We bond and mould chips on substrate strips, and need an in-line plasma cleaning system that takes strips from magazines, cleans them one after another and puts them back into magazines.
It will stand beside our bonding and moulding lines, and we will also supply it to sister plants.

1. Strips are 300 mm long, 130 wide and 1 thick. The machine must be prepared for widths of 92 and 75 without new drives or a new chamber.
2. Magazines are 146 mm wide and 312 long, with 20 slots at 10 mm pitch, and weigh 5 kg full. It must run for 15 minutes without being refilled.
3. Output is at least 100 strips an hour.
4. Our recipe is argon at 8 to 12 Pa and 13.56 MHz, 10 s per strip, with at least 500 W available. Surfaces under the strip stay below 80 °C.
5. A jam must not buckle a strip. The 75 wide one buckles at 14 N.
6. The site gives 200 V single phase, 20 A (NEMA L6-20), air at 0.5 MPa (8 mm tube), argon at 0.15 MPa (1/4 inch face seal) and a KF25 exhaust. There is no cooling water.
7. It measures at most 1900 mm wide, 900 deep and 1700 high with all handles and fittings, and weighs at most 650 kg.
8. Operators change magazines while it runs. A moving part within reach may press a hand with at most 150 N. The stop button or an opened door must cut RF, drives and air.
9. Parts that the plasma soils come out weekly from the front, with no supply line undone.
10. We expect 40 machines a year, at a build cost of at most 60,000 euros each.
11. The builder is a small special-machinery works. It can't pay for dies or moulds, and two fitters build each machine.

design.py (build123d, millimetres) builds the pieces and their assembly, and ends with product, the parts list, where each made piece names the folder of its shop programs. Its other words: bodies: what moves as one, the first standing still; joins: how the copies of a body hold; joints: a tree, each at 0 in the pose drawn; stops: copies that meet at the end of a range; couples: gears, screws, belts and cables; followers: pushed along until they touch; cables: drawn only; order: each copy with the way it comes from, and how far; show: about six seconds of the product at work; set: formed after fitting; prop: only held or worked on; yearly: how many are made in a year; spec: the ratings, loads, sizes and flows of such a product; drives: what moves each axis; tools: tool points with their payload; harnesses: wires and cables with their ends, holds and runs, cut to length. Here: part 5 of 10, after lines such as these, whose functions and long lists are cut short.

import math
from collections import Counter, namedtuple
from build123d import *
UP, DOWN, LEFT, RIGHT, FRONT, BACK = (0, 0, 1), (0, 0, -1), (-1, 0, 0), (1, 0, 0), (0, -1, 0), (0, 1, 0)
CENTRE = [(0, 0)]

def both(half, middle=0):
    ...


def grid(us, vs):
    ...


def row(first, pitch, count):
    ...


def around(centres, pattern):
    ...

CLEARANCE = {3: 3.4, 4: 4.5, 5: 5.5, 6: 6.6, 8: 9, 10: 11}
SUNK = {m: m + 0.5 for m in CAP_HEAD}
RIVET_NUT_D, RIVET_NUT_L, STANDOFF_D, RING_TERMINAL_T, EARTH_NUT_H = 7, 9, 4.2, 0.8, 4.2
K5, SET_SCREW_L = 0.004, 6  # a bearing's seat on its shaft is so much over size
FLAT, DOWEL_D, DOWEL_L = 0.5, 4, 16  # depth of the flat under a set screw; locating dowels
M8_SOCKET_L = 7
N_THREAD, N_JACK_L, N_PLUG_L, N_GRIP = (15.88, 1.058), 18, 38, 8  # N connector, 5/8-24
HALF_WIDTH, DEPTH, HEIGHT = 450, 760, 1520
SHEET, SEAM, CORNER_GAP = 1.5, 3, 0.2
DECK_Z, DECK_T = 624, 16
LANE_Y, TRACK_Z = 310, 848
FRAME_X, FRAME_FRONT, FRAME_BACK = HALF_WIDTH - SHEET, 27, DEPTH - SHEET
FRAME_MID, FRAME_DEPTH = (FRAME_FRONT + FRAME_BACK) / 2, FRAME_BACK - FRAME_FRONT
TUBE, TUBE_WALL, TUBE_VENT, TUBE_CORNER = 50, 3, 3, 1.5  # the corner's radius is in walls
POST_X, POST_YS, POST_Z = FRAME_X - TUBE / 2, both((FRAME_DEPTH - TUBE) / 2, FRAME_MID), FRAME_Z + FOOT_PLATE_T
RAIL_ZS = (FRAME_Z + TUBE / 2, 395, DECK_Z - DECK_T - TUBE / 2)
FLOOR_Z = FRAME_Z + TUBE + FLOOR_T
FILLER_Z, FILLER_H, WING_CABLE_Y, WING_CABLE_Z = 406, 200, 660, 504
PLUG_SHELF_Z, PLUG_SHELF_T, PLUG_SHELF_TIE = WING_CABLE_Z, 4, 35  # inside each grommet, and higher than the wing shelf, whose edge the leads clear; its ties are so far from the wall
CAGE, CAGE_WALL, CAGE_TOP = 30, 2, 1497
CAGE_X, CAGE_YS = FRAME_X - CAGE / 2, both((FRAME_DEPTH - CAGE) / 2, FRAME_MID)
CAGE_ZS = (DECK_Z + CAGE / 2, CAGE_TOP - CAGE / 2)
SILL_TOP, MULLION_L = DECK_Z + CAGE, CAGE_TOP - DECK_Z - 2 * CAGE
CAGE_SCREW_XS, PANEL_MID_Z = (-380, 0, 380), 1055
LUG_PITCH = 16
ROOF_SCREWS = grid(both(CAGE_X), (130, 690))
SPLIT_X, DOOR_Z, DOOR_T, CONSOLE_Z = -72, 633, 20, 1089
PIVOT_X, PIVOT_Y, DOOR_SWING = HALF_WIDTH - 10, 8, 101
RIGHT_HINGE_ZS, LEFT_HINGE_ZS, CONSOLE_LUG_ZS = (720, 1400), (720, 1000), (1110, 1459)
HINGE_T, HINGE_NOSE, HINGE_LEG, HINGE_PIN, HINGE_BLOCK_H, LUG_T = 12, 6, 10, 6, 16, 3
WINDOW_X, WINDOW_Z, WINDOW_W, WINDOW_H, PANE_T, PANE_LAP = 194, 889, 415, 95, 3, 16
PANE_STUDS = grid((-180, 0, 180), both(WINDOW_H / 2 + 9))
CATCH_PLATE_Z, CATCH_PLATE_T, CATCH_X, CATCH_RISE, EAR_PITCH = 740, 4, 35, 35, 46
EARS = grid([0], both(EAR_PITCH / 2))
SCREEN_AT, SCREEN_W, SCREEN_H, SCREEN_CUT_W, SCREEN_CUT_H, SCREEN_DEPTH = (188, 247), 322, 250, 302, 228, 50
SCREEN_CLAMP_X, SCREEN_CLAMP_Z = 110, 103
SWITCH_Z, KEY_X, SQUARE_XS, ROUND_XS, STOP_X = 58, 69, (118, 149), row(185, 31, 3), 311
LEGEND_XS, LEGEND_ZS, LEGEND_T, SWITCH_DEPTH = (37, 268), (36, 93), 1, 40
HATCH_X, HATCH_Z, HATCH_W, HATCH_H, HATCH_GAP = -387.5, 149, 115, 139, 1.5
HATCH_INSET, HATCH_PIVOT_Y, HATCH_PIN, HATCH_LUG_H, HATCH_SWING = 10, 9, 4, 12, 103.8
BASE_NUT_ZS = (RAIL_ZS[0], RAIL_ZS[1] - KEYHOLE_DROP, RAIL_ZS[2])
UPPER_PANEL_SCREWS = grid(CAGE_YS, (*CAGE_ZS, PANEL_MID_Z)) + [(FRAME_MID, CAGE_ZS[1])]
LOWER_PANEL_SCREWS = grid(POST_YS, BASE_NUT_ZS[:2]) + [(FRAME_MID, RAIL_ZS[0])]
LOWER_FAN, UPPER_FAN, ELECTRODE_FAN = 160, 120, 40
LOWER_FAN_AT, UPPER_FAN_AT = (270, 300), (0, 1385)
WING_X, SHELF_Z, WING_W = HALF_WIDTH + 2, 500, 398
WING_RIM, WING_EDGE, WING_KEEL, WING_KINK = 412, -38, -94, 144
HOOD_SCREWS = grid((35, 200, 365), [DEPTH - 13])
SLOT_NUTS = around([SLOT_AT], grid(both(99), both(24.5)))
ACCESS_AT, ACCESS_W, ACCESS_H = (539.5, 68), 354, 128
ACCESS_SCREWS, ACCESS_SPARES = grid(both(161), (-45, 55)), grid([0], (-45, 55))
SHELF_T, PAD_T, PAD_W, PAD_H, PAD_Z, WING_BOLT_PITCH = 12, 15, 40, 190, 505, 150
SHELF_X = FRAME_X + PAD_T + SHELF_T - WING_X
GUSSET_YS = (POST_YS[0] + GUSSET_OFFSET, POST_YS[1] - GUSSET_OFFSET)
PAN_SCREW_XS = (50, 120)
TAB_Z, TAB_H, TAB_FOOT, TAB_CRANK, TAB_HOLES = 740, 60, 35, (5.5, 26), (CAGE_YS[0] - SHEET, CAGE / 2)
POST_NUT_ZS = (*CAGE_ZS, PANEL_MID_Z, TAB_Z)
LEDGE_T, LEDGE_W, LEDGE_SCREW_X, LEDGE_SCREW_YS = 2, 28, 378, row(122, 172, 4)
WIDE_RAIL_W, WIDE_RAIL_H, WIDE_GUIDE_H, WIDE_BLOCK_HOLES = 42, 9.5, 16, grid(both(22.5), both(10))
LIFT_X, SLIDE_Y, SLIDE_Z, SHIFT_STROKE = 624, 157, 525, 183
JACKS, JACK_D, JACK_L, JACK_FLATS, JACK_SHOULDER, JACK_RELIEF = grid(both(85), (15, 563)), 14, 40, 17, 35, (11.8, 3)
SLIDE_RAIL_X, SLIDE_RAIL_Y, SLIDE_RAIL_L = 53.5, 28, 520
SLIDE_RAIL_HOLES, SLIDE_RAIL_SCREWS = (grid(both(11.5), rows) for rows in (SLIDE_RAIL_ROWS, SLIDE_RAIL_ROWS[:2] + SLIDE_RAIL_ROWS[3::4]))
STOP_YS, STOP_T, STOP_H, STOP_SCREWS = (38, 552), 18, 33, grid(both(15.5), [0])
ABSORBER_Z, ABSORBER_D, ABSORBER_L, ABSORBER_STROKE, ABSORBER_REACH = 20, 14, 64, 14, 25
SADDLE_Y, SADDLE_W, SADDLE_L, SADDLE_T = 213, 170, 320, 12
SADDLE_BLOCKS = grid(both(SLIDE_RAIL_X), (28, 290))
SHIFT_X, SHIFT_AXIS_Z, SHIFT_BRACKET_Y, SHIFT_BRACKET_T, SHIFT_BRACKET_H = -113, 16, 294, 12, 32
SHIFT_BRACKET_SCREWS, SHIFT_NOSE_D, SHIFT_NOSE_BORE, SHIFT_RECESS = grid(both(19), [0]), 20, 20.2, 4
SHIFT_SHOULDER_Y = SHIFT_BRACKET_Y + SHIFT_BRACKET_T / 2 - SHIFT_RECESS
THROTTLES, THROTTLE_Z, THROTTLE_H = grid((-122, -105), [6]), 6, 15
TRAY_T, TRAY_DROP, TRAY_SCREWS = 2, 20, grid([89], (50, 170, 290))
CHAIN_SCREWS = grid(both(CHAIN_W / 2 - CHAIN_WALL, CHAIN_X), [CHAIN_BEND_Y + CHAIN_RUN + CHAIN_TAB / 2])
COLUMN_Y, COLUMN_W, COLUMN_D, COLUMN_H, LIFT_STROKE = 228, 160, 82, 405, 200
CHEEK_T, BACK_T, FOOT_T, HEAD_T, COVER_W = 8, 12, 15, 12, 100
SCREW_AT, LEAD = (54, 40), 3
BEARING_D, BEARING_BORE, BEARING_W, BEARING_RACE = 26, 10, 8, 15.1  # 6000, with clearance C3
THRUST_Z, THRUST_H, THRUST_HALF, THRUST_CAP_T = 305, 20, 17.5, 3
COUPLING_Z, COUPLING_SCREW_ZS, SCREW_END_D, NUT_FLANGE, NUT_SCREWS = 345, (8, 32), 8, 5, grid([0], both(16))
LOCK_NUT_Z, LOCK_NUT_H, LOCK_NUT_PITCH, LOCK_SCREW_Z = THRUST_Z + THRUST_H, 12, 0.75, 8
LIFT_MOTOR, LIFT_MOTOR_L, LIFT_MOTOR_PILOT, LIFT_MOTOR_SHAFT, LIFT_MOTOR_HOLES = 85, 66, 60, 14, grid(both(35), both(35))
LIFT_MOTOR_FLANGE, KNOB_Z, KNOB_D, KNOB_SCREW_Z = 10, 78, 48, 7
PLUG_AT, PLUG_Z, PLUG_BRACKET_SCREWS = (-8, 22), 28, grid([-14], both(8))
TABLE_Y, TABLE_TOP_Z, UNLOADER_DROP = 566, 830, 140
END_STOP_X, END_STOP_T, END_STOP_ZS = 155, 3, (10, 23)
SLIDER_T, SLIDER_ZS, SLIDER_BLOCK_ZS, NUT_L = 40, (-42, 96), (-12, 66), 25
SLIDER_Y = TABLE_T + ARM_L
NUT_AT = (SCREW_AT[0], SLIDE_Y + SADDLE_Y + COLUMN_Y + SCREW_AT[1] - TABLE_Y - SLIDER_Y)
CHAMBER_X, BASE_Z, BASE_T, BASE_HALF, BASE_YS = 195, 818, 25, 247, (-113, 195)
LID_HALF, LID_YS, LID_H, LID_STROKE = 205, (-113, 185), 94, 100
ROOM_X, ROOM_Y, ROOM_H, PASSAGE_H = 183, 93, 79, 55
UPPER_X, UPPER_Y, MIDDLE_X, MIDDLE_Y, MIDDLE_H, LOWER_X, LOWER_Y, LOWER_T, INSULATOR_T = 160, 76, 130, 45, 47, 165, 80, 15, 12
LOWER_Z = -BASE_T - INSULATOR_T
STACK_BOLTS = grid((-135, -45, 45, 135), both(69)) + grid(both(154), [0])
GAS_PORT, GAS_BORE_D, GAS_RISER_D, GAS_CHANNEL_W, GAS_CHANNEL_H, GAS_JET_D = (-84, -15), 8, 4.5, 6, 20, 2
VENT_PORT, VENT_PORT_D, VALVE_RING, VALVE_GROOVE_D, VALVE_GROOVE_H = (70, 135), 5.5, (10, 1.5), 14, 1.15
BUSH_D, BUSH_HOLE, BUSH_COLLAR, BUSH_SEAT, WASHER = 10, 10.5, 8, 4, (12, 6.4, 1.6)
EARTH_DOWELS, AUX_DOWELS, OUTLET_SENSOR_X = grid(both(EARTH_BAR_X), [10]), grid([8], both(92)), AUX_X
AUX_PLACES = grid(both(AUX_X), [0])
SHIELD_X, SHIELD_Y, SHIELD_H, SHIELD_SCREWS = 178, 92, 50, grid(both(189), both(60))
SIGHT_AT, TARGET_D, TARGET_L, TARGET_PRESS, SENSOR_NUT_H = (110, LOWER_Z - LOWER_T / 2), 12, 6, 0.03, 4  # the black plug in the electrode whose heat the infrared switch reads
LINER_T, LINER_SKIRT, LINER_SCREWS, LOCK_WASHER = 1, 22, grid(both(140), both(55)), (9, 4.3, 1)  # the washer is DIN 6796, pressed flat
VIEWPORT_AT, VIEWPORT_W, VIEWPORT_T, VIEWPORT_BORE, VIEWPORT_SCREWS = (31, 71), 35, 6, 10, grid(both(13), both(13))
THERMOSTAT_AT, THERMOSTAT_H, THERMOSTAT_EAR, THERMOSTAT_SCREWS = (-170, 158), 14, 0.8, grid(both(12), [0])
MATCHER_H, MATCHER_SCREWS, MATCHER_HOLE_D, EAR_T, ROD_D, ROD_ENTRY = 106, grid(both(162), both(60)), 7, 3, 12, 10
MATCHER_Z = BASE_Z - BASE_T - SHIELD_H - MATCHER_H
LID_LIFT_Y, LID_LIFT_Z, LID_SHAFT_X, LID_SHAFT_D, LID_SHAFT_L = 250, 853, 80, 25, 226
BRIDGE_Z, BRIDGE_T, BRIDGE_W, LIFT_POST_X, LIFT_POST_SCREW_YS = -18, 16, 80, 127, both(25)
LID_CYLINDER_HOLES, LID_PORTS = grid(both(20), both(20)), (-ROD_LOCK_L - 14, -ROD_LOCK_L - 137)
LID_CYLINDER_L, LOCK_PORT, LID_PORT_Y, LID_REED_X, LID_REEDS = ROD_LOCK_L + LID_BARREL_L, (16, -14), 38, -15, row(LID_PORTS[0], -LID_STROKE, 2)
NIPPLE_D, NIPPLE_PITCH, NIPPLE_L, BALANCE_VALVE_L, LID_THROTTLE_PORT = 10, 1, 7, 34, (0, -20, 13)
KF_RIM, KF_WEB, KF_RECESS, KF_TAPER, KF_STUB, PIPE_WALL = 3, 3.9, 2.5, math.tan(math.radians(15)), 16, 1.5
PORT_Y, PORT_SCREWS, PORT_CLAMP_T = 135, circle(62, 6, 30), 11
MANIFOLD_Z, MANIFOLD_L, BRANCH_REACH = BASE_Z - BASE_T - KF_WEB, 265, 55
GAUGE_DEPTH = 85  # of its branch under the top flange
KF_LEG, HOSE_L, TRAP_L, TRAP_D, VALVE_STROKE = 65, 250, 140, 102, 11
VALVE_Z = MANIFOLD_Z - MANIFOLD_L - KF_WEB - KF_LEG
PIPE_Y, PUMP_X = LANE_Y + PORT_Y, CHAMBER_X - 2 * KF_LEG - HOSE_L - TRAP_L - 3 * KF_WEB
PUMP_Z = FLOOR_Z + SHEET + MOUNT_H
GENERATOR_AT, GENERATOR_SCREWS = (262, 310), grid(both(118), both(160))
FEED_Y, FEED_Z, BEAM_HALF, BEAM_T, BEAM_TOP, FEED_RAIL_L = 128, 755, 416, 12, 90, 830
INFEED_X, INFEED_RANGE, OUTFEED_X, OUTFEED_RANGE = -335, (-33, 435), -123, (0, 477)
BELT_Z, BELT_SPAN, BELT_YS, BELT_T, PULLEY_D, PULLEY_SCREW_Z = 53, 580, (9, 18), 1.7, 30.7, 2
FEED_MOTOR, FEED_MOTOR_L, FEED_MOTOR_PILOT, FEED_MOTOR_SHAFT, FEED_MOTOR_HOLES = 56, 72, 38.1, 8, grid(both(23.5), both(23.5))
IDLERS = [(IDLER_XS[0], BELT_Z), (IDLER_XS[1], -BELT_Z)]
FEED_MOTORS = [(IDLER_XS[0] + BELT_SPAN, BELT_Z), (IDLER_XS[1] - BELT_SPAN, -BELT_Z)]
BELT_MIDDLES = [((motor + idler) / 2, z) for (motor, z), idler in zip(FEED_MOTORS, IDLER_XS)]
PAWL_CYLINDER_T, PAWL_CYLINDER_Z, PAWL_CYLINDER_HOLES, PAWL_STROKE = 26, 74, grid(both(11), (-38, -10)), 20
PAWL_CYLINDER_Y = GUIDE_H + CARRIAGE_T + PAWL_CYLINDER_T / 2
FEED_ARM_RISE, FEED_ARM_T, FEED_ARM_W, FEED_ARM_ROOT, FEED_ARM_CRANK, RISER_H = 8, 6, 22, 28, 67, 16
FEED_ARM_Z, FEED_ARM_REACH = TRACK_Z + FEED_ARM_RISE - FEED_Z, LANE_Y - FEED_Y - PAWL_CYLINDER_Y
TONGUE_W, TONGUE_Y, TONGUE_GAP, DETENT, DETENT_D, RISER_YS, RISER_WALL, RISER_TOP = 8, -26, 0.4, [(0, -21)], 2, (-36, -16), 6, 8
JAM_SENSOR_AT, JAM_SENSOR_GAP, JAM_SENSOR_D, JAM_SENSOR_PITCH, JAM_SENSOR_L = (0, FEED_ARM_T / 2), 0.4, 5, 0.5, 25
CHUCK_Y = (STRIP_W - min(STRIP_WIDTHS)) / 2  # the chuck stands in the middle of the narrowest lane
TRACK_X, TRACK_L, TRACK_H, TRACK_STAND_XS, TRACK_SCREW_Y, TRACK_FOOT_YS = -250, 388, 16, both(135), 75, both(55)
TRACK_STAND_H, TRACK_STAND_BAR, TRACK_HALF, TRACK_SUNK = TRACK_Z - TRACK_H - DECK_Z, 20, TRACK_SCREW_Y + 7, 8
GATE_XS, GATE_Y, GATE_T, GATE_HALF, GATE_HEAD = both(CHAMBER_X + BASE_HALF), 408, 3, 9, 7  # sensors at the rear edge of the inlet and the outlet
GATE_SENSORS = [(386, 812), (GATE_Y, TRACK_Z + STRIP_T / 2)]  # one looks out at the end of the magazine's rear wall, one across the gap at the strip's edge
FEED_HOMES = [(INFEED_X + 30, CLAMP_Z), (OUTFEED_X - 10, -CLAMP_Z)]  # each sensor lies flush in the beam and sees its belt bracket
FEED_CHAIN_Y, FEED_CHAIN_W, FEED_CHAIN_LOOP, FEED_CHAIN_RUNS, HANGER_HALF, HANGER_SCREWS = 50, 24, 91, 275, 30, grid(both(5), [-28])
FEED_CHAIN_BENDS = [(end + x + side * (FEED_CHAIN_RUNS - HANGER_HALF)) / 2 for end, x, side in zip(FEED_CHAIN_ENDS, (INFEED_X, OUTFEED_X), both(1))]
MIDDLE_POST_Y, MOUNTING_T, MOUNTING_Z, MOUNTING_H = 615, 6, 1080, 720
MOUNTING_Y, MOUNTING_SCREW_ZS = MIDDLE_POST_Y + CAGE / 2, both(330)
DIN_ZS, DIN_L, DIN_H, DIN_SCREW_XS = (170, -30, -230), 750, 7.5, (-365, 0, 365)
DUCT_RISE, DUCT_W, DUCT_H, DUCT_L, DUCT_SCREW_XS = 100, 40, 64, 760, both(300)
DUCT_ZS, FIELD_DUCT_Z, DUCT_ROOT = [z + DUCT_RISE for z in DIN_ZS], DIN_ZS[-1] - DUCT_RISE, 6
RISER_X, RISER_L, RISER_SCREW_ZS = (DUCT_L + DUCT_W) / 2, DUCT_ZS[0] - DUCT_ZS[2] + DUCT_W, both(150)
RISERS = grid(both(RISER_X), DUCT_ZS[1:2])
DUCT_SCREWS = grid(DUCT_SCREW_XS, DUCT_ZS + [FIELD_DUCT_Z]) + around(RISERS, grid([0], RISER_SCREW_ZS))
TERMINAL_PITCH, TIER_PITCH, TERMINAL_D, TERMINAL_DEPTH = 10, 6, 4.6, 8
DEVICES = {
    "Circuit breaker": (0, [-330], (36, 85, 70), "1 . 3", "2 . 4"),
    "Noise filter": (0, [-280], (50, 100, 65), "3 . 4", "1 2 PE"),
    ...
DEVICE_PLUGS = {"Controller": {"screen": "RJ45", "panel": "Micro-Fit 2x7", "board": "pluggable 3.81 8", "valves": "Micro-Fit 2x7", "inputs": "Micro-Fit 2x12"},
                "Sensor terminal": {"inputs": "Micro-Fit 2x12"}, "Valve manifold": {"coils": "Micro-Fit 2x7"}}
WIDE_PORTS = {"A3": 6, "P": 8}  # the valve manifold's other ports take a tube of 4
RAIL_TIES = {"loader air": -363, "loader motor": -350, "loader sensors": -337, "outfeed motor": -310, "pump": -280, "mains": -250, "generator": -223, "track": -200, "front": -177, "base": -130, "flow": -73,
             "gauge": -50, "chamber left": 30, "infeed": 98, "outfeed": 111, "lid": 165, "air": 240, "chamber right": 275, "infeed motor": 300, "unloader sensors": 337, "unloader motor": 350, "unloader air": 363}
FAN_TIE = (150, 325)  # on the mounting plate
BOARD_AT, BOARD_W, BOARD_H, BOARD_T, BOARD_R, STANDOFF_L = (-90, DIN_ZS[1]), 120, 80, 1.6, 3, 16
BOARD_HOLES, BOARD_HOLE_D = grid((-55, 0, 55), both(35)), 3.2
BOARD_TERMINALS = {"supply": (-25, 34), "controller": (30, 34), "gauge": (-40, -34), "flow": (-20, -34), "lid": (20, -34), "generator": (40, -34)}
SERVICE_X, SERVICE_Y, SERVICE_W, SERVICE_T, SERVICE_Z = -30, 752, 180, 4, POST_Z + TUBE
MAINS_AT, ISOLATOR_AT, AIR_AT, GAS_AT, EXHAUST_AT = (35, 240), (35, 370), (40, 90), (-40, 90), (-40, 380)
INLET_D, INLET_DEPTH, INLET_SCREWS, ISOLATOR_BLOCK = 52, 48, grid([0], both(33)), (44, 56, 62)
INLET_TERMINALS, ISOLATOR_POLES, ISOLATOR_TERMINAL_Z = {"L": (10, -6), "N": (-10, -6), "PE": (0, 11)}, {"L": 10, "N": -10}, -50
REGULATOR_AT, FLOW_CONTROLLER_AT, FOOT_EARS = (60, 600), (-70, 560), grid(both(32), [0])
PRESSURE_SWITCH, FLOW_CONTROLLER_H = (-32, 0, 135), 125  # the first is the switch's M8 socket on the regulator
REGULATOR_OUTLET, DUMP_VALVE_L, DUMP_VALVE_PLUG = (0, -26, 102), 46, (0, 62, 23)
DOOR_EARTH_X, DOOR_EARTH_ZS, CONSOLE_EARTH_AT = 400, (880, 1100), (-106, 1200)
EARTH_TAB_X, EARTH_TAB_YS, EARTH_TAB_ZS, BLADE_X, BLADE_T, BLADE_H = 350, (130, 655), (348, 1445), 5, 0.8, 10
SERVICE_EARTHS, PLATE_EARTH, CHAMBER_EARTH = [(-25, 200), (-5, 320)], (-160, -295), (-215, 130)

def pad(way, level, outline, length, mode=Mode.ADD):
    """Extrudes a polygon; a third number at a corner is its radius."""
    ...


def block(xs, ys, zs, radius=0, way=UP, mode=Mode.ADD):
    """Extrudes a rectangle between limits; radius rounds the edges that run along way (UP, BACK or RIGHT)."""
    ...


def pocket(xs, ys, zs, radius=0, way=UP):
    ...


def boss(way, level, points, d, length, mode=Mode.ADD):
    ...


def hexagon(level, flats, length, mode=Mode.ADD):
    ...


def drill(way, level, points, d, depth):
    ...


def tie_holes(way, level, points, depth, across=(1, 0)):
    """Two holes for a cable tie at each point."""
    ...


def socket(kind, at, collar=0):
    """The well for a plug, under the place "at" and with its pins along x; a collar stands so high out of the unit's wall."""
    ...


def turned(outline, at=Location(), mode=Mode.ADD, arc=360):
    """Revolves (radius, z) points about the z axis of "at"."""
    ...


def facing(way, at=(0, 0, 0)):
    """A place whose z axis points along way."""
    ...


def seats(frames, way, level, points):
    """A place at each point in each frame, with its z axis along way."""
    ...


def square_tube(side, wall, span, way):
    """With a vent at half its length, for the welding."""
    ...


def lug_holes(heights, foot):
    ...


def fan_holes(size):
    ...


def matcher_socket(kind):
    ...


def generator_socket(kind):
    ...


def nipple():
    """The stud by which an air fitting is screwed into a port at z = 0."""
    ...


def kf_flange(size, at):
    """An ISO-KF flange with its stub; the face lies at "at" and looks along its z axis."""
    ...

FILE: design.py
# Switchgear and services


def make_middle_post():
    with BuildPart() as part:
        square_tube(CAGE, CAGE_WALL, (0, MULLION_L), UP)
        drill(FRONT, CAGE / 2, [(0, MOUNTING_Z + z - SILL_TOP) for z in MOUNTING_SCREW_ZS], RIVET_NUT_D, CAGE_WALL)
    return part.part


def make_mounting_plate():
    with BuildPart() as part:
        block(both(FRAME_X - 4), (0, MOUNTING_T), both(MOUNTING_H / 2), 3, BACK)
        drill(BACK, 0, grid(both(CAGE_X), MOUNTING_SCREW_ZS), 6.5, MOUNTING_T)
        drill(BACK, 0, grid(DIN_SCREW_XS, DIN_ZS) + DUCT_SCREWS + [PLATE_EARTH], 4, MOUNTING_T)
        drill(BACK, 0, around([BOARD_AT], BOARD_HOLES), STANDOFF_D, MOUNTING_T)
        tie_holes(BACK, 0, [FAN_TIE], MOUNTING_T)
    return part.part


def make_mounting_rail():
    """Top-hat rail, EN 60715, 35 x 7.5."""
    with BuildPart() as part:
        block(both(DIN_L / 2), both(13.5), (0, DIN_H))
        block(both(DIN_L / 2), both(17.5), (DIN_H - 1, DIN_H))
        pocket(both(DIN_L / 2), both(12.5), (1, DIN_H))
        drill(UP, 0, grid(DIN_SCREW_XS, [0]), CLEARANCE[4], 1)
    return part.part


def make_duct(length, screws, over=(), under=(), half=TERMINAL_PITCH):
    """Its y axis points down. The fingers are broken out so far each way from the places over and under."""
    with BuildPart() as part:
        block(both(length / 2), both(DUCT_W / 2), (0, DUCT_H))
        pocket(both(length / 2), both(DUCT_W / 2 - 2), (2, DUCT_H - 2))
        pocket(both(length / 2), both(DUCT_W / 2 - 2.6), (2, DUCT_H))
        slot_xs = row(TERMINAL_PITCH - length / 2, TERMINAL_PITCH, length // TERMINAL_PITCH - 1)
        with BuildSketch(Plane.XY.offset(DUCT_ROOT)):
            with Locations(*grid(slot_xs, [0])):
                Rectangle(6, DUCT_W)
            for places, y in zip((over, under), both(DUCT_W / 2)):
                fingers = [x + TERMINAL_PITCH / 2 for x in slot_xs[:-1] if any(abs(x + TERMINAL_PITCH / 2 - at) < half for at in places)]
                if fingers:
                    with Locations(*grid(fingers, [y])):
                        Rectangle(TERMINAL_PITCH, TERMINAL_PITCH)
        extrude(amount=DUCT_H, mode=Mode.SUBTRACT)
        drill(UP, 0, grid(screws, [0]), CLEARANCE[4], 2)
    return part.part


def thick_leads(rail, side):
    """Where thick cables or bundles leave the upper (side 1) or the lower side (-1) of the devices on a rail."""
    places = [x + mouths[0][0] for name, (on, xs, *_) in DEVICES.items() if on == rail for x in xs for label, mouths in terminals(name, side).items() if label in starred(name, side)]
    return places + [BOARD_AT[0] - x for x, y in BOARD_TERMINALS.values() if BOARD_AT[1] in DIN_ZS[rail:rail + 1] and y * side > 0]


def make_wiring_duct(rail):
    """Over a rail."""
    return make_duct(DUCT_L, DUCT_SCREW_XS, thick_leads(rail - 1, -1), thick_leads(rail, 1))


def make_field_duct():
    """Under the lowest rail."""
    over, [x] = thick_leads(len(DIN_ZS) - 1, -1), DEVICES["Sensor terminal"][1]
    sensors = [x + mouths[0][0] for mouths in terminals("Sensor terminal", -1).values()]
    return make_duct(DUCT_L, DUCT_SCREW_XS, over + sensors, [*over, *RAIL_TIES.values()])


def make_riser_duct():
    """Open toward each duct that it joins."""
    return make_duct(RISER_L, RISER_SCREW_ZS, [z - DUCT_ZS[1] for z in DUCT_ZS], half=DUCT_W / 2)


def make_duct_cover(length):
    """Its barbs catch under the tips of the duct's fingers."""
    half = DUCT_W / 2
    side = [(half, 1.5), (half, 0), (half - 2.6, 0), (half - 2.6, -2), (half - 2.05, -2), (half - 3, -4), (half - 3.6, -4), (half - 3.6, 0)]
    with BuildPart() as part:
        pad(RIGHT, -length / 2, side + [(-y, z) for y, z in side[::-1]], length)
    return part.part


def make_grommet(d, wall):
    r = d / 2
    with BuildPart() as part:
        turned([(r - 4, -2), (r + 2, -2), (r + 2, 0), (r, 0), (r, wall), (r + 2, wall), (r + 2, wall + 2), (r - 4, wall + 2)])
    return part.part


def terminals(name, side):
    """The mouths of a device's upper (side 1) or lower (side -1) terminals; its y axis points down."""
    _, _, (_, height, depth), *rows = DEVICES[name]
    columns, mouths = rows[side < 0].replace("*", "").split(), {}
    for column, x in zip(columns, row(-TERMINAL_PITCH * (len(columns) // 2), TERMINAL_PITCH, len(columns))):
        tiers = [label for label, _, count in (port.partition("/") for port in column.split("&")) if label != "." for _ in range(int(count or 1))]
        for label, z in zip(tiers, row(round(0.4 * depth) - TIER_PITCH * (len(tiers) - 1) / 2, TIER_PITCH, len(tiers))):
            mouths.setdefault(label, []).append((x, -side * height / 2, z))
    return mouths


def starred(name, side):
    return [column[:-1].partition("/")[0] for column in DEVICES[name][3 + (side < 0)].split() if column.endswith("*")]


def device_case(name, screws=True):
    """A case that snaps on the top-hat rail, with a mouth and a screw for each terminal, or a push-in port for each tube, and its sockets."""
    width, height, depth = DEVICES[name][2]
    block(both(width / 2), both(height / 2), (3, 0.7 * depth), 1)
    block(both(width / 2), both(0.28 * height), (3, depth), 1)
    pocket(both(width / 2), both(17.5), (DIN_H - 1, DIN_H))
    pocket(both(width / 2), both(16.8), (0, DIN_H))
    for side, way, out in ((1, BACK, FRONT), (-1, FRONT, BACK)):
        ports, plugs = terminals(name, side), DEVICE_PLUGS.get(name, {})
        mouths = [mouth for label in ports if label not in plugs for mouth in ports[label]]
        for label, [mouth, *_] in ports.items():
            if label in plugs:
                socket(plugs[label], facing(out, mouth))
            elif not screws:
                drill(way, mouth[1], [mouth[::2]], WIDE_PORTS.get(label, 4), TERMINAL_DEPTH)
        if screws:
            drill(way, mouths[0][1], [(x, z) for x, _, z in mouths], TERMINAL_D, TERMINAL_DEPTH)
            drill(DOWN, 0.7 * depth, sorted({(x, y + 6.5 * side) for x, y, _ in mouths}), 6, 3)
    return width, height, depth


def make_rail_device(name):
    with BuildPart() as part:
        width, height, depth = device_case(name)
        pocket(both(width / 2 - 6), both(0.15 * height), (depth - 1, depth))
    return part.part


def make_breaker(name):
    with BuildPart() as part:
        width, _, depth = device_case(name)
        pocket(both(width / 2 - 3), both(11), (depth - 4, depth))
        pad(RIGHT, 4 - width / 2, [(-6, depth - 4), (4, depth - 4), (-5, depth + 9), (-9, depth + 7)], width - 8)
    return part.part


def make_vented_device(name):
    with BuildPart() as part:
        width, height, depth = device_case(name)
        with BuildSketch(Plane.XY.offset(depth)):
            with GridLocations(0, 6, 1, height // 12):
                Rectangle(width - 10, 3)
        extrude(amount=-2, mode=Mode.SUBTRACT)
    return part.part


def make_valve_manifold():
    """Eight valves with their overrides, between two end plates with the exhausts' silencers. The lid's valve, with port A3 and fifth from the end with A1, has a regulator with a knob."""
    with BuildPart() as part:
        width, height, depth = device_case("Valve manifold", screws=False)
        with BuildSketch(Plane.XY.offset(0.6 * depth)):
            with GridLocations(16, 0, 9, 1):
                Rectangle(1, height)
        extrude(amount=depth, mode=Mode.SUBTRACT)
        boss(UP, depth, grid(row(-56, 16, 8), [10]), 5, 1.5)
        boss(UP, depth, [(8, -12)], 12, 20)
        boss(UP, depth, grid(both(width / 2 - 8), [0]), 13, 28)
    return part.part


def make_interface_board():
    with BuildPart() as part:
        block(both(BOARD_W / 2), both(BOARD_H / 2), (0, BOARD_T), BOARD_R)
        drill(UP, 0, BOARD_HOLES, BOARD_HOLE_D, BOARD_T)
    return part.part


def make_service_plate():
    with BuildPart() as part:
        block(both(SERVICE_W / 2), (-SERVICE_T, 0), (0, RAIL_ZS[2] - TUBE / 2 - SERVICE_Z))
        for at, d in ((MAINS_AT, INLET_D), (ISOLATOR_AT, 22), (AIR_AT, 14), (GAS_AT, 14), (EXHAUST_AT, 27)):
            drill(FRONT, 0, [at], d + 0.4, SERVICE_T)
        drill(FRONT, 0, around([MAINS_AT], INLET_SCREWS), 4, SERVICE_T)
    return part.part


def bulkhead(thread, flats, bore, outside):
    """A fitting through a panel whose face is z = 0; outside is the outline beyond its hexagon."""
    turned([(0, -20), (thread / 2, -20), (thread / 2, 0), *outside, (0, outside[-1][1])])
    hexagon(0, flats, 6)
    drill(UP, -20, CENTRE, bore, 60)


def make_mains_inlet():
    """Flanged inlet NEMA L6-20P: three curved blades in a well, and their terminals behind."""
    r = INLET_D / 2
    with BuildPart() as part:
        turned([(0, -INLET_DEPTH), (r - 6, -INLET_DEPTH), (r - 6, -28), (r, -28), (r, 0), (39.5, 0), (39.5, EAR_T), (r - 2, EAR_T), (r - 2, -24), (0, -24)])
        for turn in row(0, 120, 3):
            turned([(10.3, -24), (11.9, -24), (11.9, -3), (10.3, -3)], Rot(Z=turn), arc=45)
        drill(UP, 0, INLET_SCREWS, CLEARANCE[4], EAR_T)
        drill(UP, -INLET_DEPTH, INLET_TERMINALS.values(), TERMINAL_D, TERMINAL_DEPTH)
    return part.part


def make_isolator_contacts():
    """Clips on the isolator's neck."""
    width, height, depth = ISOLATOR_BLOCK
    with BuildPart() as part:
        block(both(width / 2), both(height / 2), (-depth, -16), 2)
        drill(DOWN, 0, CENTRE, 20, SWITCH_DEPTH)
        drill(UP, -depth, grid(ISOLATOR_POLES.values(), both(height / 2 - 7)), 7, 3)
        for way in (FRONT, BACK):
            drill(way, -way[1] * height / 2, grid(ISOLATOR_POLES.values(), [ISOLATOR_TERMINAL_Z]), TERMINAL_D, TERMINAL_DEPTH)
    return part.part


def make_air_inlet():
    """A hand valve whose knob takes a padlock; shut, it lets the machine's air off."""
    with BuildPart() as part:
        block(both(12), both(12), (6, 25), 2)
        boss(FRONT, -12, [(0, 15.5)], 17, 6)
        block(both(3), (-30, -18), (7, 24))
        drill(RIGHT, -3, [(-24, 15.5)], 6, 6)
        bulkhead(14, 19, 8, [(7.5, 6), (7.5, 30)])
    return part.part


def make_gas_inlet():
    """Face seal 1/4 male."""
    with BuildPart() as part:
        bulkhead(14, 19, 4.6, [(7.145, 6), (7.145, 16.9), (6.1, 16.9), (6.1, 21.3), (4.5, 21.3), (4.1, 21.7), (3.75, 21.7), (3.35, 21.3)])
    return part.part


def make_gas_inlet_cap():
    with BuildPart() as part:
        hexagon(8, 19, 19)
        drill(UP, 8, CENTRE, 14.29, 13.7)
    return part.part


def make_exhaust_port():
    with BuildPart() as part:
        bulkhead(27, 36, 21, [(14, 6), (14, 14)])
        kf_flange(25, Pos(Z=14 + KF_STUB))
        block(both(11), both(0.75), (-20, -17))  # a web keeps dropped parts out of the hose
    return part.part


def make_isolator_handle():
    with BuildPart() as part:
        turned([(0, -10), (5, -10), (5, 5), (19, 5), (19, 11), (0, 11)])
        block(both(5), both(22), (11, 28), 3)
    return part.part


def make_air_regulator():
    with BuildPart() as part:
        block(both(40), both(20), (0, EAR_T), 3)
        turned([(0, 0), (19, 0), (19, 125), (15, 130), (15, 160), (0, 160)])
        block(both(20), both(26), (85, 120), 3)
        boss(RIGHT, 20, [(0, 102)], 34, 20)
        block((PRESSURE_SWITCH[0] - 10, -20), both(12), (88, PRESSURE_SWITCH[2] - M8_SOCKET_L), 2)
        boss(DOWN, PRESSURE_SWITCH[2], [PRESSURE_SWITCH[:2]], 8, M8_SOCKET_L)
        drill(BACK, REGULATOR_OUTLET[1], [REGULATOR_OUTLET[::2]], NIPPLE_D, NIPPLE_L + 2)
        drill(UP, 0, FOOT_EARS, CLEARANCE[5], EAR_T)
    return part.part


def make_dump_valve():
    """Screwed into the regulator's outlet, with its coil above and its silencer below."""
    middle = [(0, DUMP_VALVE_L / 2)]
    with BuildPart() as part:
        nipple()
        block(both(18), both(18), (0, DUMP_VALVE_L), 3)
        block(both(11), (18, DUMP_VALVE_PLUG[1] - 10), both(14, DUMP_VALVE_L / 2), 2, BACK)
        boss(FRONT, DUMP_VALVE_PLUG[1], middle, 8, 10)
        boss(FRONT, -18, middle, 20, 45)
    return part.part


def make_mass_flow_controller():
    with BuildPart() as part:
        block(both(40), both(20), (0, EAR_T), 3)
        block(both(14), both(38), (0, FLOW_CONTROLLER_H), 2)
        socket("D-sub 9", Pos(Z=FLOW_CONTROLLER_H) * Rot(Z=90))
        boss(BACK, -62, [(0, EAR_T + 12.7)], 14.3, 124)
        drill(UP, 0, FOOT_EARS, CLEARANCE[5], EAR_T)
    return part.part


# Places of the modules. Twin modules are listed left (loader, infeed), then right (unloader, outfeed).

SIDES, TWINS, HERE, HALF_TURN = (-1, 1), (0, 1), [Location()], Rot(Z=180)
OUTWARD, INWARD, HANDED = (LEFT, RIGHT), (RIGHT, LEFT), (HALF_TURN, Rot())
TURNED_OVER = (Rot(Y=180), Rot())


def handed(x, ys, zs, turns=HANDED):
    """Places on the left and on the right of the machine."""
    return [Pos(side * x, y, z) * turn for side, turn in zip(SIDES, turns) for y in ys for z in zs]


def paired(frame, way, level, points):
    """Seats on the right of the machine, after their mirror images on the left."""
    right = seats([frame], way, level, points)
    return [[facing((-way[0], *way[1:]), (-at.position.X, at.position.Y, at.position.Z)) for at in right], right]


def each(frames, way, level, points):
    return [seats([frame], way, level, points) for frame in frames]


def within(frames, *inner):
    return [frame * place for frame in frames for place in inner]


CONSOLE = Pos(-HALF_WIDTH, 0, CONSOLE_Z)
SCREEN = seats([CONSOLE], FRONT, 0, [SCREEN_AT])
SCREEN_CLAMPS = within(SCREEN, *[turn * Pos(x, SCREEN_CLAMP_Z, -SCREEN_DEPTH) for turn in HANDED for x in both(SCREEN_CLAMP_X)])
KEY, SQUARES, ROUNDS, STOP = (seats([CONSOLE], FRONT, -LEGEND_T, grid(xs, [SWITCH_Z])) for xs in ([KEY_X], SQUARE_XS, ROUND_XS, [STOP_X]))
BEHIND_PANEL = facing(DOWN, (0, 0, -LEGEND_T - SHEET))
LUG_XS = (CAGE - FRAME_X, SPLIT_X - CAGE / 2 - LUG_T)
HINGES = [Pos(side * PIVOT_X, PIVOT_Y, z) for side, zs in zip(SIDES, (LEFT_HINGE_ZS, RIGHT_HINGE_ZS)) for z in zs]
HINGE_TURNS = [turn for turn in TURNED_OVER for _ in TWINS]
CATCH_FACE = FRAME_FRONT - CATCH_PLATE_T
CATCHES, INTERLOCKS = (grid(both(CATCH_X, SPLIT_X), [CATCH_PLATE_Z + rise]) for rise in (CATCH_RISE, -CATCH_RISE))
WINDOW_STUDS, ACTUATOR_STUDS = around([(WINDOW_X, WINDOW_Z)], PANE_STUDS), around(INTERLOCKS, EARS)
HATCH_PIVOT = Pos(HATCH_X + HATCH_INSET, HATCH_PIVOT_Y, HATCH_Z)
HATCH_STOP = Pos(HATCH_X + HATCH_W - 10, SHEET, HATCH_Z + 30)
FANS = seats(HERE, FRONT, FRAME_BACK, [LOWER_FAN_AT, UPPER_FAN_AT])
WINGS = [Pos(side * WING_X, 0, SHELF_Z) for side in SIDES]
CLINCH_GROUPS = zip(paired(WINGS[1], LEFT, WING_W - SHEET, around([ACCESS_AT], ACCESS_SCREWS)), paired(WINGS[1], DOWN, WING_RIM - SHEET, HOOD_SCREWS))
CLINCHES = [at for wall, rim in CLINCH_GROUPS for at in wall + rim]
SLOT_CLINCHES = sum(paired(WINGS[1], LEFT, WING_W - SHEET, SLOT_NUTS), [])

SLIDES = [Pos(side * LIFT_X, SLIDE_Y, SLIDE_Z) for side in SIDES]
ABSORBERS = within(SLIDES, *[facing(way, (0, y - way[1] * ABSORBER_REACH, ABSORBER_Z)) for way, y in zip((FRONT, BACK), STOP_YS)])
SHIFT_CYLINDERS = within(SLIDES, facing(BACK, (SHIFT_X, SHIFT_SHOULDER_Y, SHIFT_AXIS_Z)))
SADDLES = within(SLIDES, Pos(0, SADDLE_Y, WIDE_GUIDE_H + SADDLE_T))
COLUMNS = within(SADDLES, Pos(Y=COLUMN_Y))
SCREWS = within(COLUMNS, Pos(*SCREW_AT))
LIFT_MOTORS = within(SCREWS, Pos(Z=COLUMN_H))
BEARINGS = within(SCREWS, *[Pos(Z=z) for z in (FOOT_T - BEARING_W, *row(THRUST_Z + THRUST_H - 2 * BEARING_W, BEARING_W, 2))])
PLUG_BRACKETS = within(COLUMNS, Pos(*PLUG_AT, COLUMN_H))
TABLES = [Pos(-LIFT_X, TABLE_Y, TABLE_TOP_Z), Pos(LIFT_X, TABLE_Y, TABLE_TOP_Z - UNLOADER_DROP)]
SLIDERS = within(TABLES, Pos(Y=SLIDER_Y))
LEAD_NUTS = within(SLIDERS, Pos(*NUT_AT, SLIDER_ZS[0]))
END_STOPS = [[table * Pos(side * END_STOP_X, y) for y in (-SHIFT_STROKE, 0)] for side, table in zip(SIDES, TABLES)]

CHAMBER = [Pos(CHAMBER_X, LANE_Y, BASE_Z)]
AUX_RAILS = seats(CHAMBER, UP, 0, AUX_PLACES)
VIEWPORT = seats(CHAMBER, RIGHT, LID_HALF, [VIEWPORT_AT])
LID_LIFT = [Pos(CHAMBER_X, LANE_Y + LID_LIFT_Y, LID_LIFT_Z)]
LID_SHAFTS = grid(both(LID_SHAFT_X), [0])
PORT = seats(CHAMBER, DOWN, -BASE_T, [(0, PORT_Y)])
SHIELD_WALL = seats(CHAMBER, LEFT, -SHIELD_X, [(0, -BASE_T - SHIELD_H / 2)])
PORT_SCREEN, THERMOSTAT = seats(CHAMBER, UP, 0, [(0, PORT_Y)]), seats(CHAMBER, DOWN, -BASE_T, [THERMOSTAT_AT])
GAS_VALVE, VENT_VALVE = seats(CHAMBER, LEFT, -BASE_HALF, [GAS_PORT]), seats(CHAMBER, DOWN, -BASE_T, [VENT_PORT])
SIGHT_NUTS = seats(CHAMBER, FRONT, SHIELD_Y - SHEET, [SIGHT_AT]) + seats(CHAMBER, BACK, SHIELD_Y, [SIGHT_AT])
ELECTRODE_SENSOR = SIGHT_NUTS[0] * Pos(Z=SENSOR_NUT_H)
LID_CYLINDER_TOP = LID_LIFT[0] * Pos(Z=BRIDGE_Z - BRIDGE_T)
LID_BREATHER, LID_BALANCE = seats([LID_CYLINDER_TOP], BACK, LID_PORT_Y, grid([0], LID_PORTS))
LID_THROTTLE = LID_BALANCE * Pos(Z=BALANCE_VALVE_L)
MANIFOLD, VALVE, ELBOW = Pos(CHAMBER_X, PIPE_Y, MANIFOLD_Z), Pos(CHAMBER_X, PIPE_Y, VALVE_Z), Pos(PUMP_X, PIPE_Y, VALVE_Z)
HOSE, TRAP = (VALVE * facing(LEFT) * Pos(Z=KF_LEG + KF_WEB + run) for run in (0, HOSE_L + KF_WEB))
KF40_JOINTS = [VALVE * Pos(Z=KF_LEG), *within([HOSE, TRAP], Pos(Z=-KF_WEB)), *within([ELBOW * facing(RIGHT), ELBOW * Rot(Z=90) * facing(DOWN)], Pos(Z=KF_LEG))]
KF16_JOINTS = [MANIFOLD * facing(LEFT, (0, 0, -GAUGE_DEPTH)) * Pos(Z=BRANCH_REACH)]
KF40_CLAMPS, KF16_CLAMPS = (within(joints, *[Pos(Z=KF_WEB / 2) * turn for turn in HANDED]) for joints in (KF40_JOINTS, KF16_JOINTS))
PUMP, GENERATOR, MATCHER = Pos(PUMP_X, PIPE_Y, PUMP_Z), Pos(*GENERATOR_AT, FLOOR_Z), Pos(CHAMBER_X, LANE_Y, MATCHER_Z)

FEED = [Pos(0, FEED_Y, FEED_Z)]
FEED_DRIVES, FEED_IDLERS = (seats(FEED, BACK, 0, points) for points in (FEED_MOTORS, IDLERS))
CARRIAGES = within(FEED, Pos(X=INFEED_X), Pos(X=OUTFEED_X))
BELTS = [FEED[0] * Pos(x, 0, z) * turn for (x, z), turn in zip(BELT_MIDDLES, TURNED_OVER[::-1])]
BELT_BRACKETS = [carriage * turn for carriage, turn in zip(CARRIAGES, TURNED_OVER[::-1])]
PAWL_CYLINDERS = within(CARRIAGES, Pos(0, PAWL_CYLINDER_Y, PAWL_CYLINDER_Z))
FEED_ARMS = within(CARRIAGES, Pos(0, PAWL_CYLINDER_Y, FEED_ARM_Z))
HANDS = [arm * Pos(side * FEED_ARM_CRANK, FEED_ARM_REACH) for side, arm in zip(SIDES, FEED_ARMS)]
CHUCK = within(HANDS[:1], Pos(Y=CHUCK_Y))
JAM_SENSORS = seats(FEED_ARMS, FRONT, TONGUE_Y - JAM_SENSOR_GAP, [JAM_SENSOR_AT])
ON_FEED_RAIL = facing(BACK) * Rot(Z=90)
TRACK_AT = [Pos(TRACK_X, LANE_Y, TRACK_Z)]

FEED_CHAINS = [Pos(x, FEED_Y + FEED_CHAIN_Y, DECK_Z) * Rot(Z=90 * side) for x, side in zip(FEED_CHAIN_BENDS, SIDES)]
FEED_HOME_SENSORS = seats(FEED, BACK, 0, FEED_HOMES)
STRIP_SENSOR_NUTS = seats(TRACK_AT, DOWN, -TRACK_H - TRACK_STAND_BAR, grid(TRACK_STAND_XS, [0])) + seats(CHAMBER, DOWN, -BASE_T, [(OUTLET_SENSOR_X, 0)])
STRIP_SENSORS = within(STRIP_SENSOR_NUTS, facing(DOWN, (0, 0, -BASE_T)))
GATES = [seats(HERE, way, x + side * GATE_T, GATE_SENSORS) for way, side, x in zip(OUTWARD, SIDES, GATE_XS)]
STACK_WASHERS = seats(CHAMBER, DOWN, LOWER_Z - LOWER_T - BUSH_COLLAR, STACK_BOLTS)
LINER_WASHERS = seats(CHAMBER, DOWN, ROOM_H - LINER_T, LINER_SCREWS)
MOUNTING, SERVICE = [Pos(0, MOUNTING_Y, MOUNTING_Z)], [Pos(SERVICE_X, SERVICE_Y, SERVICE_Z)]
DEVICE_SEATS = {name: seats(MOUNTING, BACK, MOUNTING_T, grid(xs, [DIN_ZS[rail]])) for name, (rail, xs, *_) in DEVICES.items()}
SUPPLY_UNITS = seats(HERE, UP, FLOOR_Z, [REGULATOR_AT, FLOW_CONTROLLER_AT])
DUMP_VALVE = SUPPLY_UNITS[0] * facing(FRONT, REGULATOR_OUTLET)
DUCTS, RISER_DUCTS = seats(MOUNTING, BACK, MOUNTING_T, grid([0], DUCT_ZS)), [at * Rot(Z=-90 * side) for at, side in zip(seats(MOUNTING, BACK, MOUNTING_T, RISERS), SIDES)]
FIELD_DUCT = seats(MOUNTING, BACK, MOUNTING_T, [(0, FIELD_DUCT_Z)])
BOARD = within(seats(MOUNTING, BACK, STANDOFF_L, [BOARD_AT]), HALF_TURN)
MAINS_INLET, MAIN_SWITCH = (seats(SERVICE, BACK, 0, [at]) for at in (MAINS_AT, ISOLATOR_AT))
HINGE_ARMS, HINGE_SCREWS = [at * turn for at, turn in zip(HINGES, HINGE_TURNS)], grid(both(LUG_PITCH / 2, CAGE_YS[0] - PIVOT_Y), [0])
PLUG_SHELVES = [Pos(side * FRAME_X, WING_CABLE_Y, PLUG_SHELF_Z) * Rot(Z=90 * side) for side in SIDES]
RF_PLUGS = within([GENERATOR * generator_socket("N"), MATCHER * matcher_socket("N")], Pos(Z=N_JACK_L - N_GRIP))


def side_nuts(k, ys, zs):
    return seats(HERE, INWARD[k], SIDES[k] * FRAME_X, grid(ys, zs))


RIVET_NUTS = {  # for each size of nut: a tube, and the nuts in one of its walls
    "Rivet nut": [
        *[(f"Front post-{k + 1}", seats(HINGE_ARMS[2 * k:2 * k + 2], RIGHT, FRAME_X - CAGE - PIVOT_X, HINGE_SCREWS)) for k in TWINS],
        *[(f"{post} post-{k + 1}", side_nuts(k, [y], POST_NUT_ZS)) for k in TWINS for post, y in zip(("Front", "Rear"), CAGE_YS)],
        *[(f"Cage side rail-{2 * k + 2}", side_nuts(k, [FRAME_MID], CAGE_ZS[1:])) for k in TWINS],
        *[(f"Middle post-{k + 1}", seats(MOUNTING, FRONT, 0, grid([SIDES[k] * CAGE_X], MOUNTING_SCREW_ZS))) for k in TWINS],
        *[(tube, seats([Pos(Y=CAGE_YS[0])], way, x, lug_holes(CONSOLE_LUG_ZS, 0))) for tube, way, x in (("Front post-1", LEFT, LUG_XS[0]), ("Mullion-1", RIGHT, LUG_XS[1] + LUG_T))],
        ("Cage cross rail-1", seats(HERE, BACK, FRAME_FRONT, grid(CAGE_SCREW_XS, CAGE_ZS[:1]))),
        *[(f"Cage cross rail-{2 * i + 2}", seats(HERE, FRONT, FRAME_BACK, grid(CAGE_SCREW_XS, [z]))) for i, z in enumerate(CAGE_ZS)],
    ],
    "Base rivet nut": [
        *[(f"Base post-{2 * k + i + 1}", side_nuts(k, [y], BASE_NUT_ZS[:2])) for k in TWINS for i, y in enumerate(POST_YS)],
        *[(f"Base side rail-{3 * k + 1}", side_nuts(k, [FRAME_MID], RAIL_ZS[:1])) for k in TWINS],
        *[(f"Base post-{2 * k + 2}", seats(HERE, FRONT, FRAME_BACK, grid([SIDES[k] * POST_X], BASE_NUT_ZS))) for k in TWINS],
    ],
}


def earth_point(at, way, tail=DOWN):
    """The foot of an earth stud or screw; x is the way in which the lead leaves."""
    return Plane(at, x_dir=tail, z_dir=way).location


EARTH_STUDS = {  # the copy that carries each stud; a lead joins each of the first three to the one three further on
    "Feed door-1": [earth_point((-DOOR_EARTH_X, SHEET, DOOR_EARTH_ZS[0]), BACK)],
    "Chamber door-1": [earth_point((DOOR_EARTH_X, SHEET, DOOR_EARTH_ZS[1]), BACK)],
    "Control panel-1": [earth_point((CONSOLE_EARTH_AT[0], SHEET, CONSOLE_EARTH_AT[1]), BACK)],
    "Front post-1": [earth_point((CAGE - FRAME_X, CAGE_YS[0], DOOR_EARTH_ZS[0]), RIGHT)],
    "Front post-2": [earth_point((FRAME_X - CAGE, CAGE_YS[0], DOOR_EARTH_ZS[1]), LEFT)],
    "Mullion-1": [earth_point((SPLIT_X - CAGE / 2, CAGE_YS[0], CONSOLE_EARTH_AT[1]), LEFT)],
    "Service plate-1": [earth_point((SERVICE_X + x, SERVICE_Y - SERVICE_T, SERVICE_Z + z), FRONT, UP) for x, z in SERVICE_EARTHS],
}
STUD_FEET = sum(EARTH_STUDS.values(), [])
EARTH_SCREW_SEATS = [MOUNTING[0] * earth_point((PLATE_EARTH[0], MOUNTING_T, PLATE_EARTH[1]), BACK, LEFT), CHAMBER[0] * earth_point((*CHAMBER_EARTH, -BASE_T), DOWN, BACK)]
EARTH_TABS = {  # in threes: a post, then the two panels that plug on to it
    "Rear post-1": facing(FRONT, (-CAGE_X, FRAME_BACK - CAGE, EARTH_TAB_ZS[1])),
    "Inlet panel-1": facing(RIGHT, (-FRAME_X, EARTH_TAB_YS[1], EARTH_TAB_ZS[1])),
    "Upper rear panel-1": facing(FRONT, (-EARTH_TAB_X, FRAME_BACK, EARTH_TAB_ZS[1])),
    "Rear post-2": facing(FRONT, (CAGE_X, FRAME_BACK - CAGE, EARTH_TAB_ZS[1])),
    "Roof-1": facing(DOWN, (EARTH_TAB_X, EARTH_TAB_YS[1], HEIGHT - SHEET)),
    "Outlet panel-1": facing(LEFT, (FRAME_X, EARTH_TAB_YS[1], EARTH_TAB_ZS[1])),
    "Base post-2": facing(FRONT, (-POST_X, FRAME_BACK - TUBE, EARTH_TAB_ZS[0])),
    "Lower side panel-1": facing(RIGHT, (-FRAME_X, EARTH_TAB_YS[1], EARTH_TAB_ZS[0])),
    "Lower rear panel-1": facing(FRONT, (-EARTH_TAB_X, FRAME_BACK, EARTH_TAB_ZS[0])),
    "Base post-3": facing(BACK, (POST_X, FRAME_FRONT + TUBE, EARTH_TAB_ZS[0])),
    "Front panel-1": facing(BACK, (EARTH_TAB_X, SHEET, EARTH_TAB_ZS[0])),
    "Lower side panel-2": facing(LEFT, (FRAME_X, EARTH_TAB_YS[0], EARTH_TAB_ZS[0])),
}
LIFT_FLATS = [(BEARING_BORE, LOCK_NUT_Z + LOCK_SCREW_Z), (SCREW_END_D, COUPLING_Z + COUPLING_SCREW_ZS[0]),
              (LIFT_MOTOR_SHAFT, COUPLING_Z + COUPLING_SCREW_ZS[1]), (LIFT_MOTOR_SHAFT, COLUMN_H + KNOB_Z + KNOB_SCREW_Z)]  # shaft and height: lock nut, coupling and knob
SET_SCREWS = within(SCREWS, *[facing(FRONT, (0, FLAT - d / 2 - SET_SCREW_L, z)) for d, z in LIFT_FLATS])
SET_SCREWS += within(FEED_DRIVES, facing(FRONT, (0, FLAT - FEED_MOTOR_SHAFT / 2 - SET_SCREW_L, PULLEY_SCREW_Z)))

# Every screwed joint: the screw, and one set of seats for each module that has the joint.
# Screws with a short grip that ride on an axis or shake with the pump or a fan are set with medium thread lock; in the vacuum they have lock washers.
# The set screws, the idlers' nuts, the shift cylinders' nuts, the jam sensors and the ball plungers have thread lock too.
PANEL_SCREW, COVER_SCREW, LOCKED = "Button screw M5x10", "Button screw M4x8", ", thread lock"
SCREW_STANDARDS = {"Button": "ISO7380", "Cap": "ISO4762", "Vented": "ISO4762", "Countersunk": "ISO10642"}
UNDER_DECK = DECK_Z - DECK_T
FASTENINGS = {
    "upper side panel": (PANEL_SCREW, paired(Pos(), RIGHT, HALF_WIDTH, UPPER_PANEL_SCREWS)),
    "lower side panel": (PANEL_SCREW, paired(Pos(), RIGHT, HALF_WIDTH, LOWER_PANEL_SCREWS)),
    "upper rear panel": (PANEL_SCREW, each(HERE, BACK, DEPTH, grid(CAGE_SCREW_XS, CAGE_ZS))),
    "lower rear panel": (PANEL_SCREW, each(HERE, BACK, DEPTH, grid(both(POST_X), BASE_NUT_ZS))),
    "front panel": (PANEL_SCREW, each(HERE, FRONT, FRAME_FRONT - SHEET, grid(CAGE_SCREW_XS, CAGE_ZS[:1]))),
    "roof": (PANEL_SCREW, each(HERE, UP, HEIGHT, ROOF_SCREWS)),
    "control panel": (PANEL_SCREW, [seats([Pos(Y=CAGE_YS[0])], way, x, lug_holes(CONSOLE_LUG_ZS, 0)) for way, x in ((RIGHT, LUG_XS[0] + LUG_T), (LEFT, LUG_XS[1]))]),
    "screen clamps": (COVER_SCREW, [seats(SCREEN_CLAMPS, DOWN, -2, CENTRE)]),
    "hinge arm": ("Cap screw M5x16", each(HINGE_ARMS, LEFT, FRAME_X - CAGE - PIVOT_X - HINGE_LEG, HINGE_SCREWS)),
    "catches": (COVER_SCREW, each(HERE, FRONT, CATCH_FACE - EAR_T, around(CATCHES + INTERLOCKS, EARS))),
    "fan": ("Button screw M4x10" + LOCKED, [seats([at], DOWN, -SHEET, fan_holes(size)) for at, size in zip(FANS, (LOWER_FAN, UPPER_FAN))]),
    "wing": ("Cap screw M10x25", paired(Pos(), RIGHT, WING_X + SHELF_X, grid(POST_YS, both(WING_BOLT_PITCH / 2, PAD_Z)))),
    "wing pan": (PANEL_SCREW, paired(WINGS[1], DOWN, WING_KEEL, grid(PAN_SCREW_XS, GUSSET_YS))),
    "wing cover": (PANEL_SCREW, paired(WINGS[1], UP, LEDGE_T, grid([LEDGE_SCREW_X], LEDGE_SCREW_YS))),
    "front cover tab": ("Button screw M5x16", paired(Pos(), RIGHT, HALF_WIDTH + LEDGE_T, [(CAGE_YS[0], TAB_Z)])),
    "rear cover tab": ("Button screw M5x16", paired(Pos(), RIGHT, HALF_WIDTH + LEDGE_T, [(CAGE_YS[1], TAB_Z)])),
    "hood": ("Button screw M5x6", paired(WINGS[1], UP, WING_RIM + SHEET, HOOD_SCREWS)),
    "access plate": ("Button screw M5x6", paired(WINGS[1], RIGHT, WING_W + SHEET, around([ACCESS_AT], ACCESS_SCREWS))),
    "slide base": ("Cap screw M6x50", each(SLIDES, UP, SHELF_Z + JACK_L - SLIDE_Z, JACKS)),
    "shift rails": ("Cap screw M4x12", each(SLIDES, UP, WIDE_RAIL_H - SUNK[4], around(grid(both(SLIDE_RAIL_X), [SLIDE_RAIL_Y]), SLIDE_RAIL_SCREWS))),
    "stop blocks": ("Cap screw M6x40", each(SLIDES, UP, STOP_H - SUNK[6], around(grid([0], STOP_YS), STOP_SCREWS))),
    "cylinder bracket": ("Cap screw M5x40", each(SLIDES, UP, SHIFT_BRACKET_H - SUNK[5], around([(SHIFT_X, SHIFT_BRACKET_Y)], SHIFT_BRACKET_SCREWS))),
    "speed controllers": ("Cap screw M3x20", each(SLIDES, UP, THROTTLE_H, THROTTLES)),
    "chain tray": (COVER_SCREW, each(SLIDES, UP, TRAY_T, TRAY_SCREWS)),
    "drag chain": (COVER_SCREW, each(SLIDES, UP, TRAY_T + 2 - TRAY_DROP, CHAIN_SCREWS)),
    "saddle": ("Cap screw M4x12", each(SADDLES, UP, -SUNK[4], around(SADDLE_BLOCKS, WIDE_BLOCK_HOLES))),
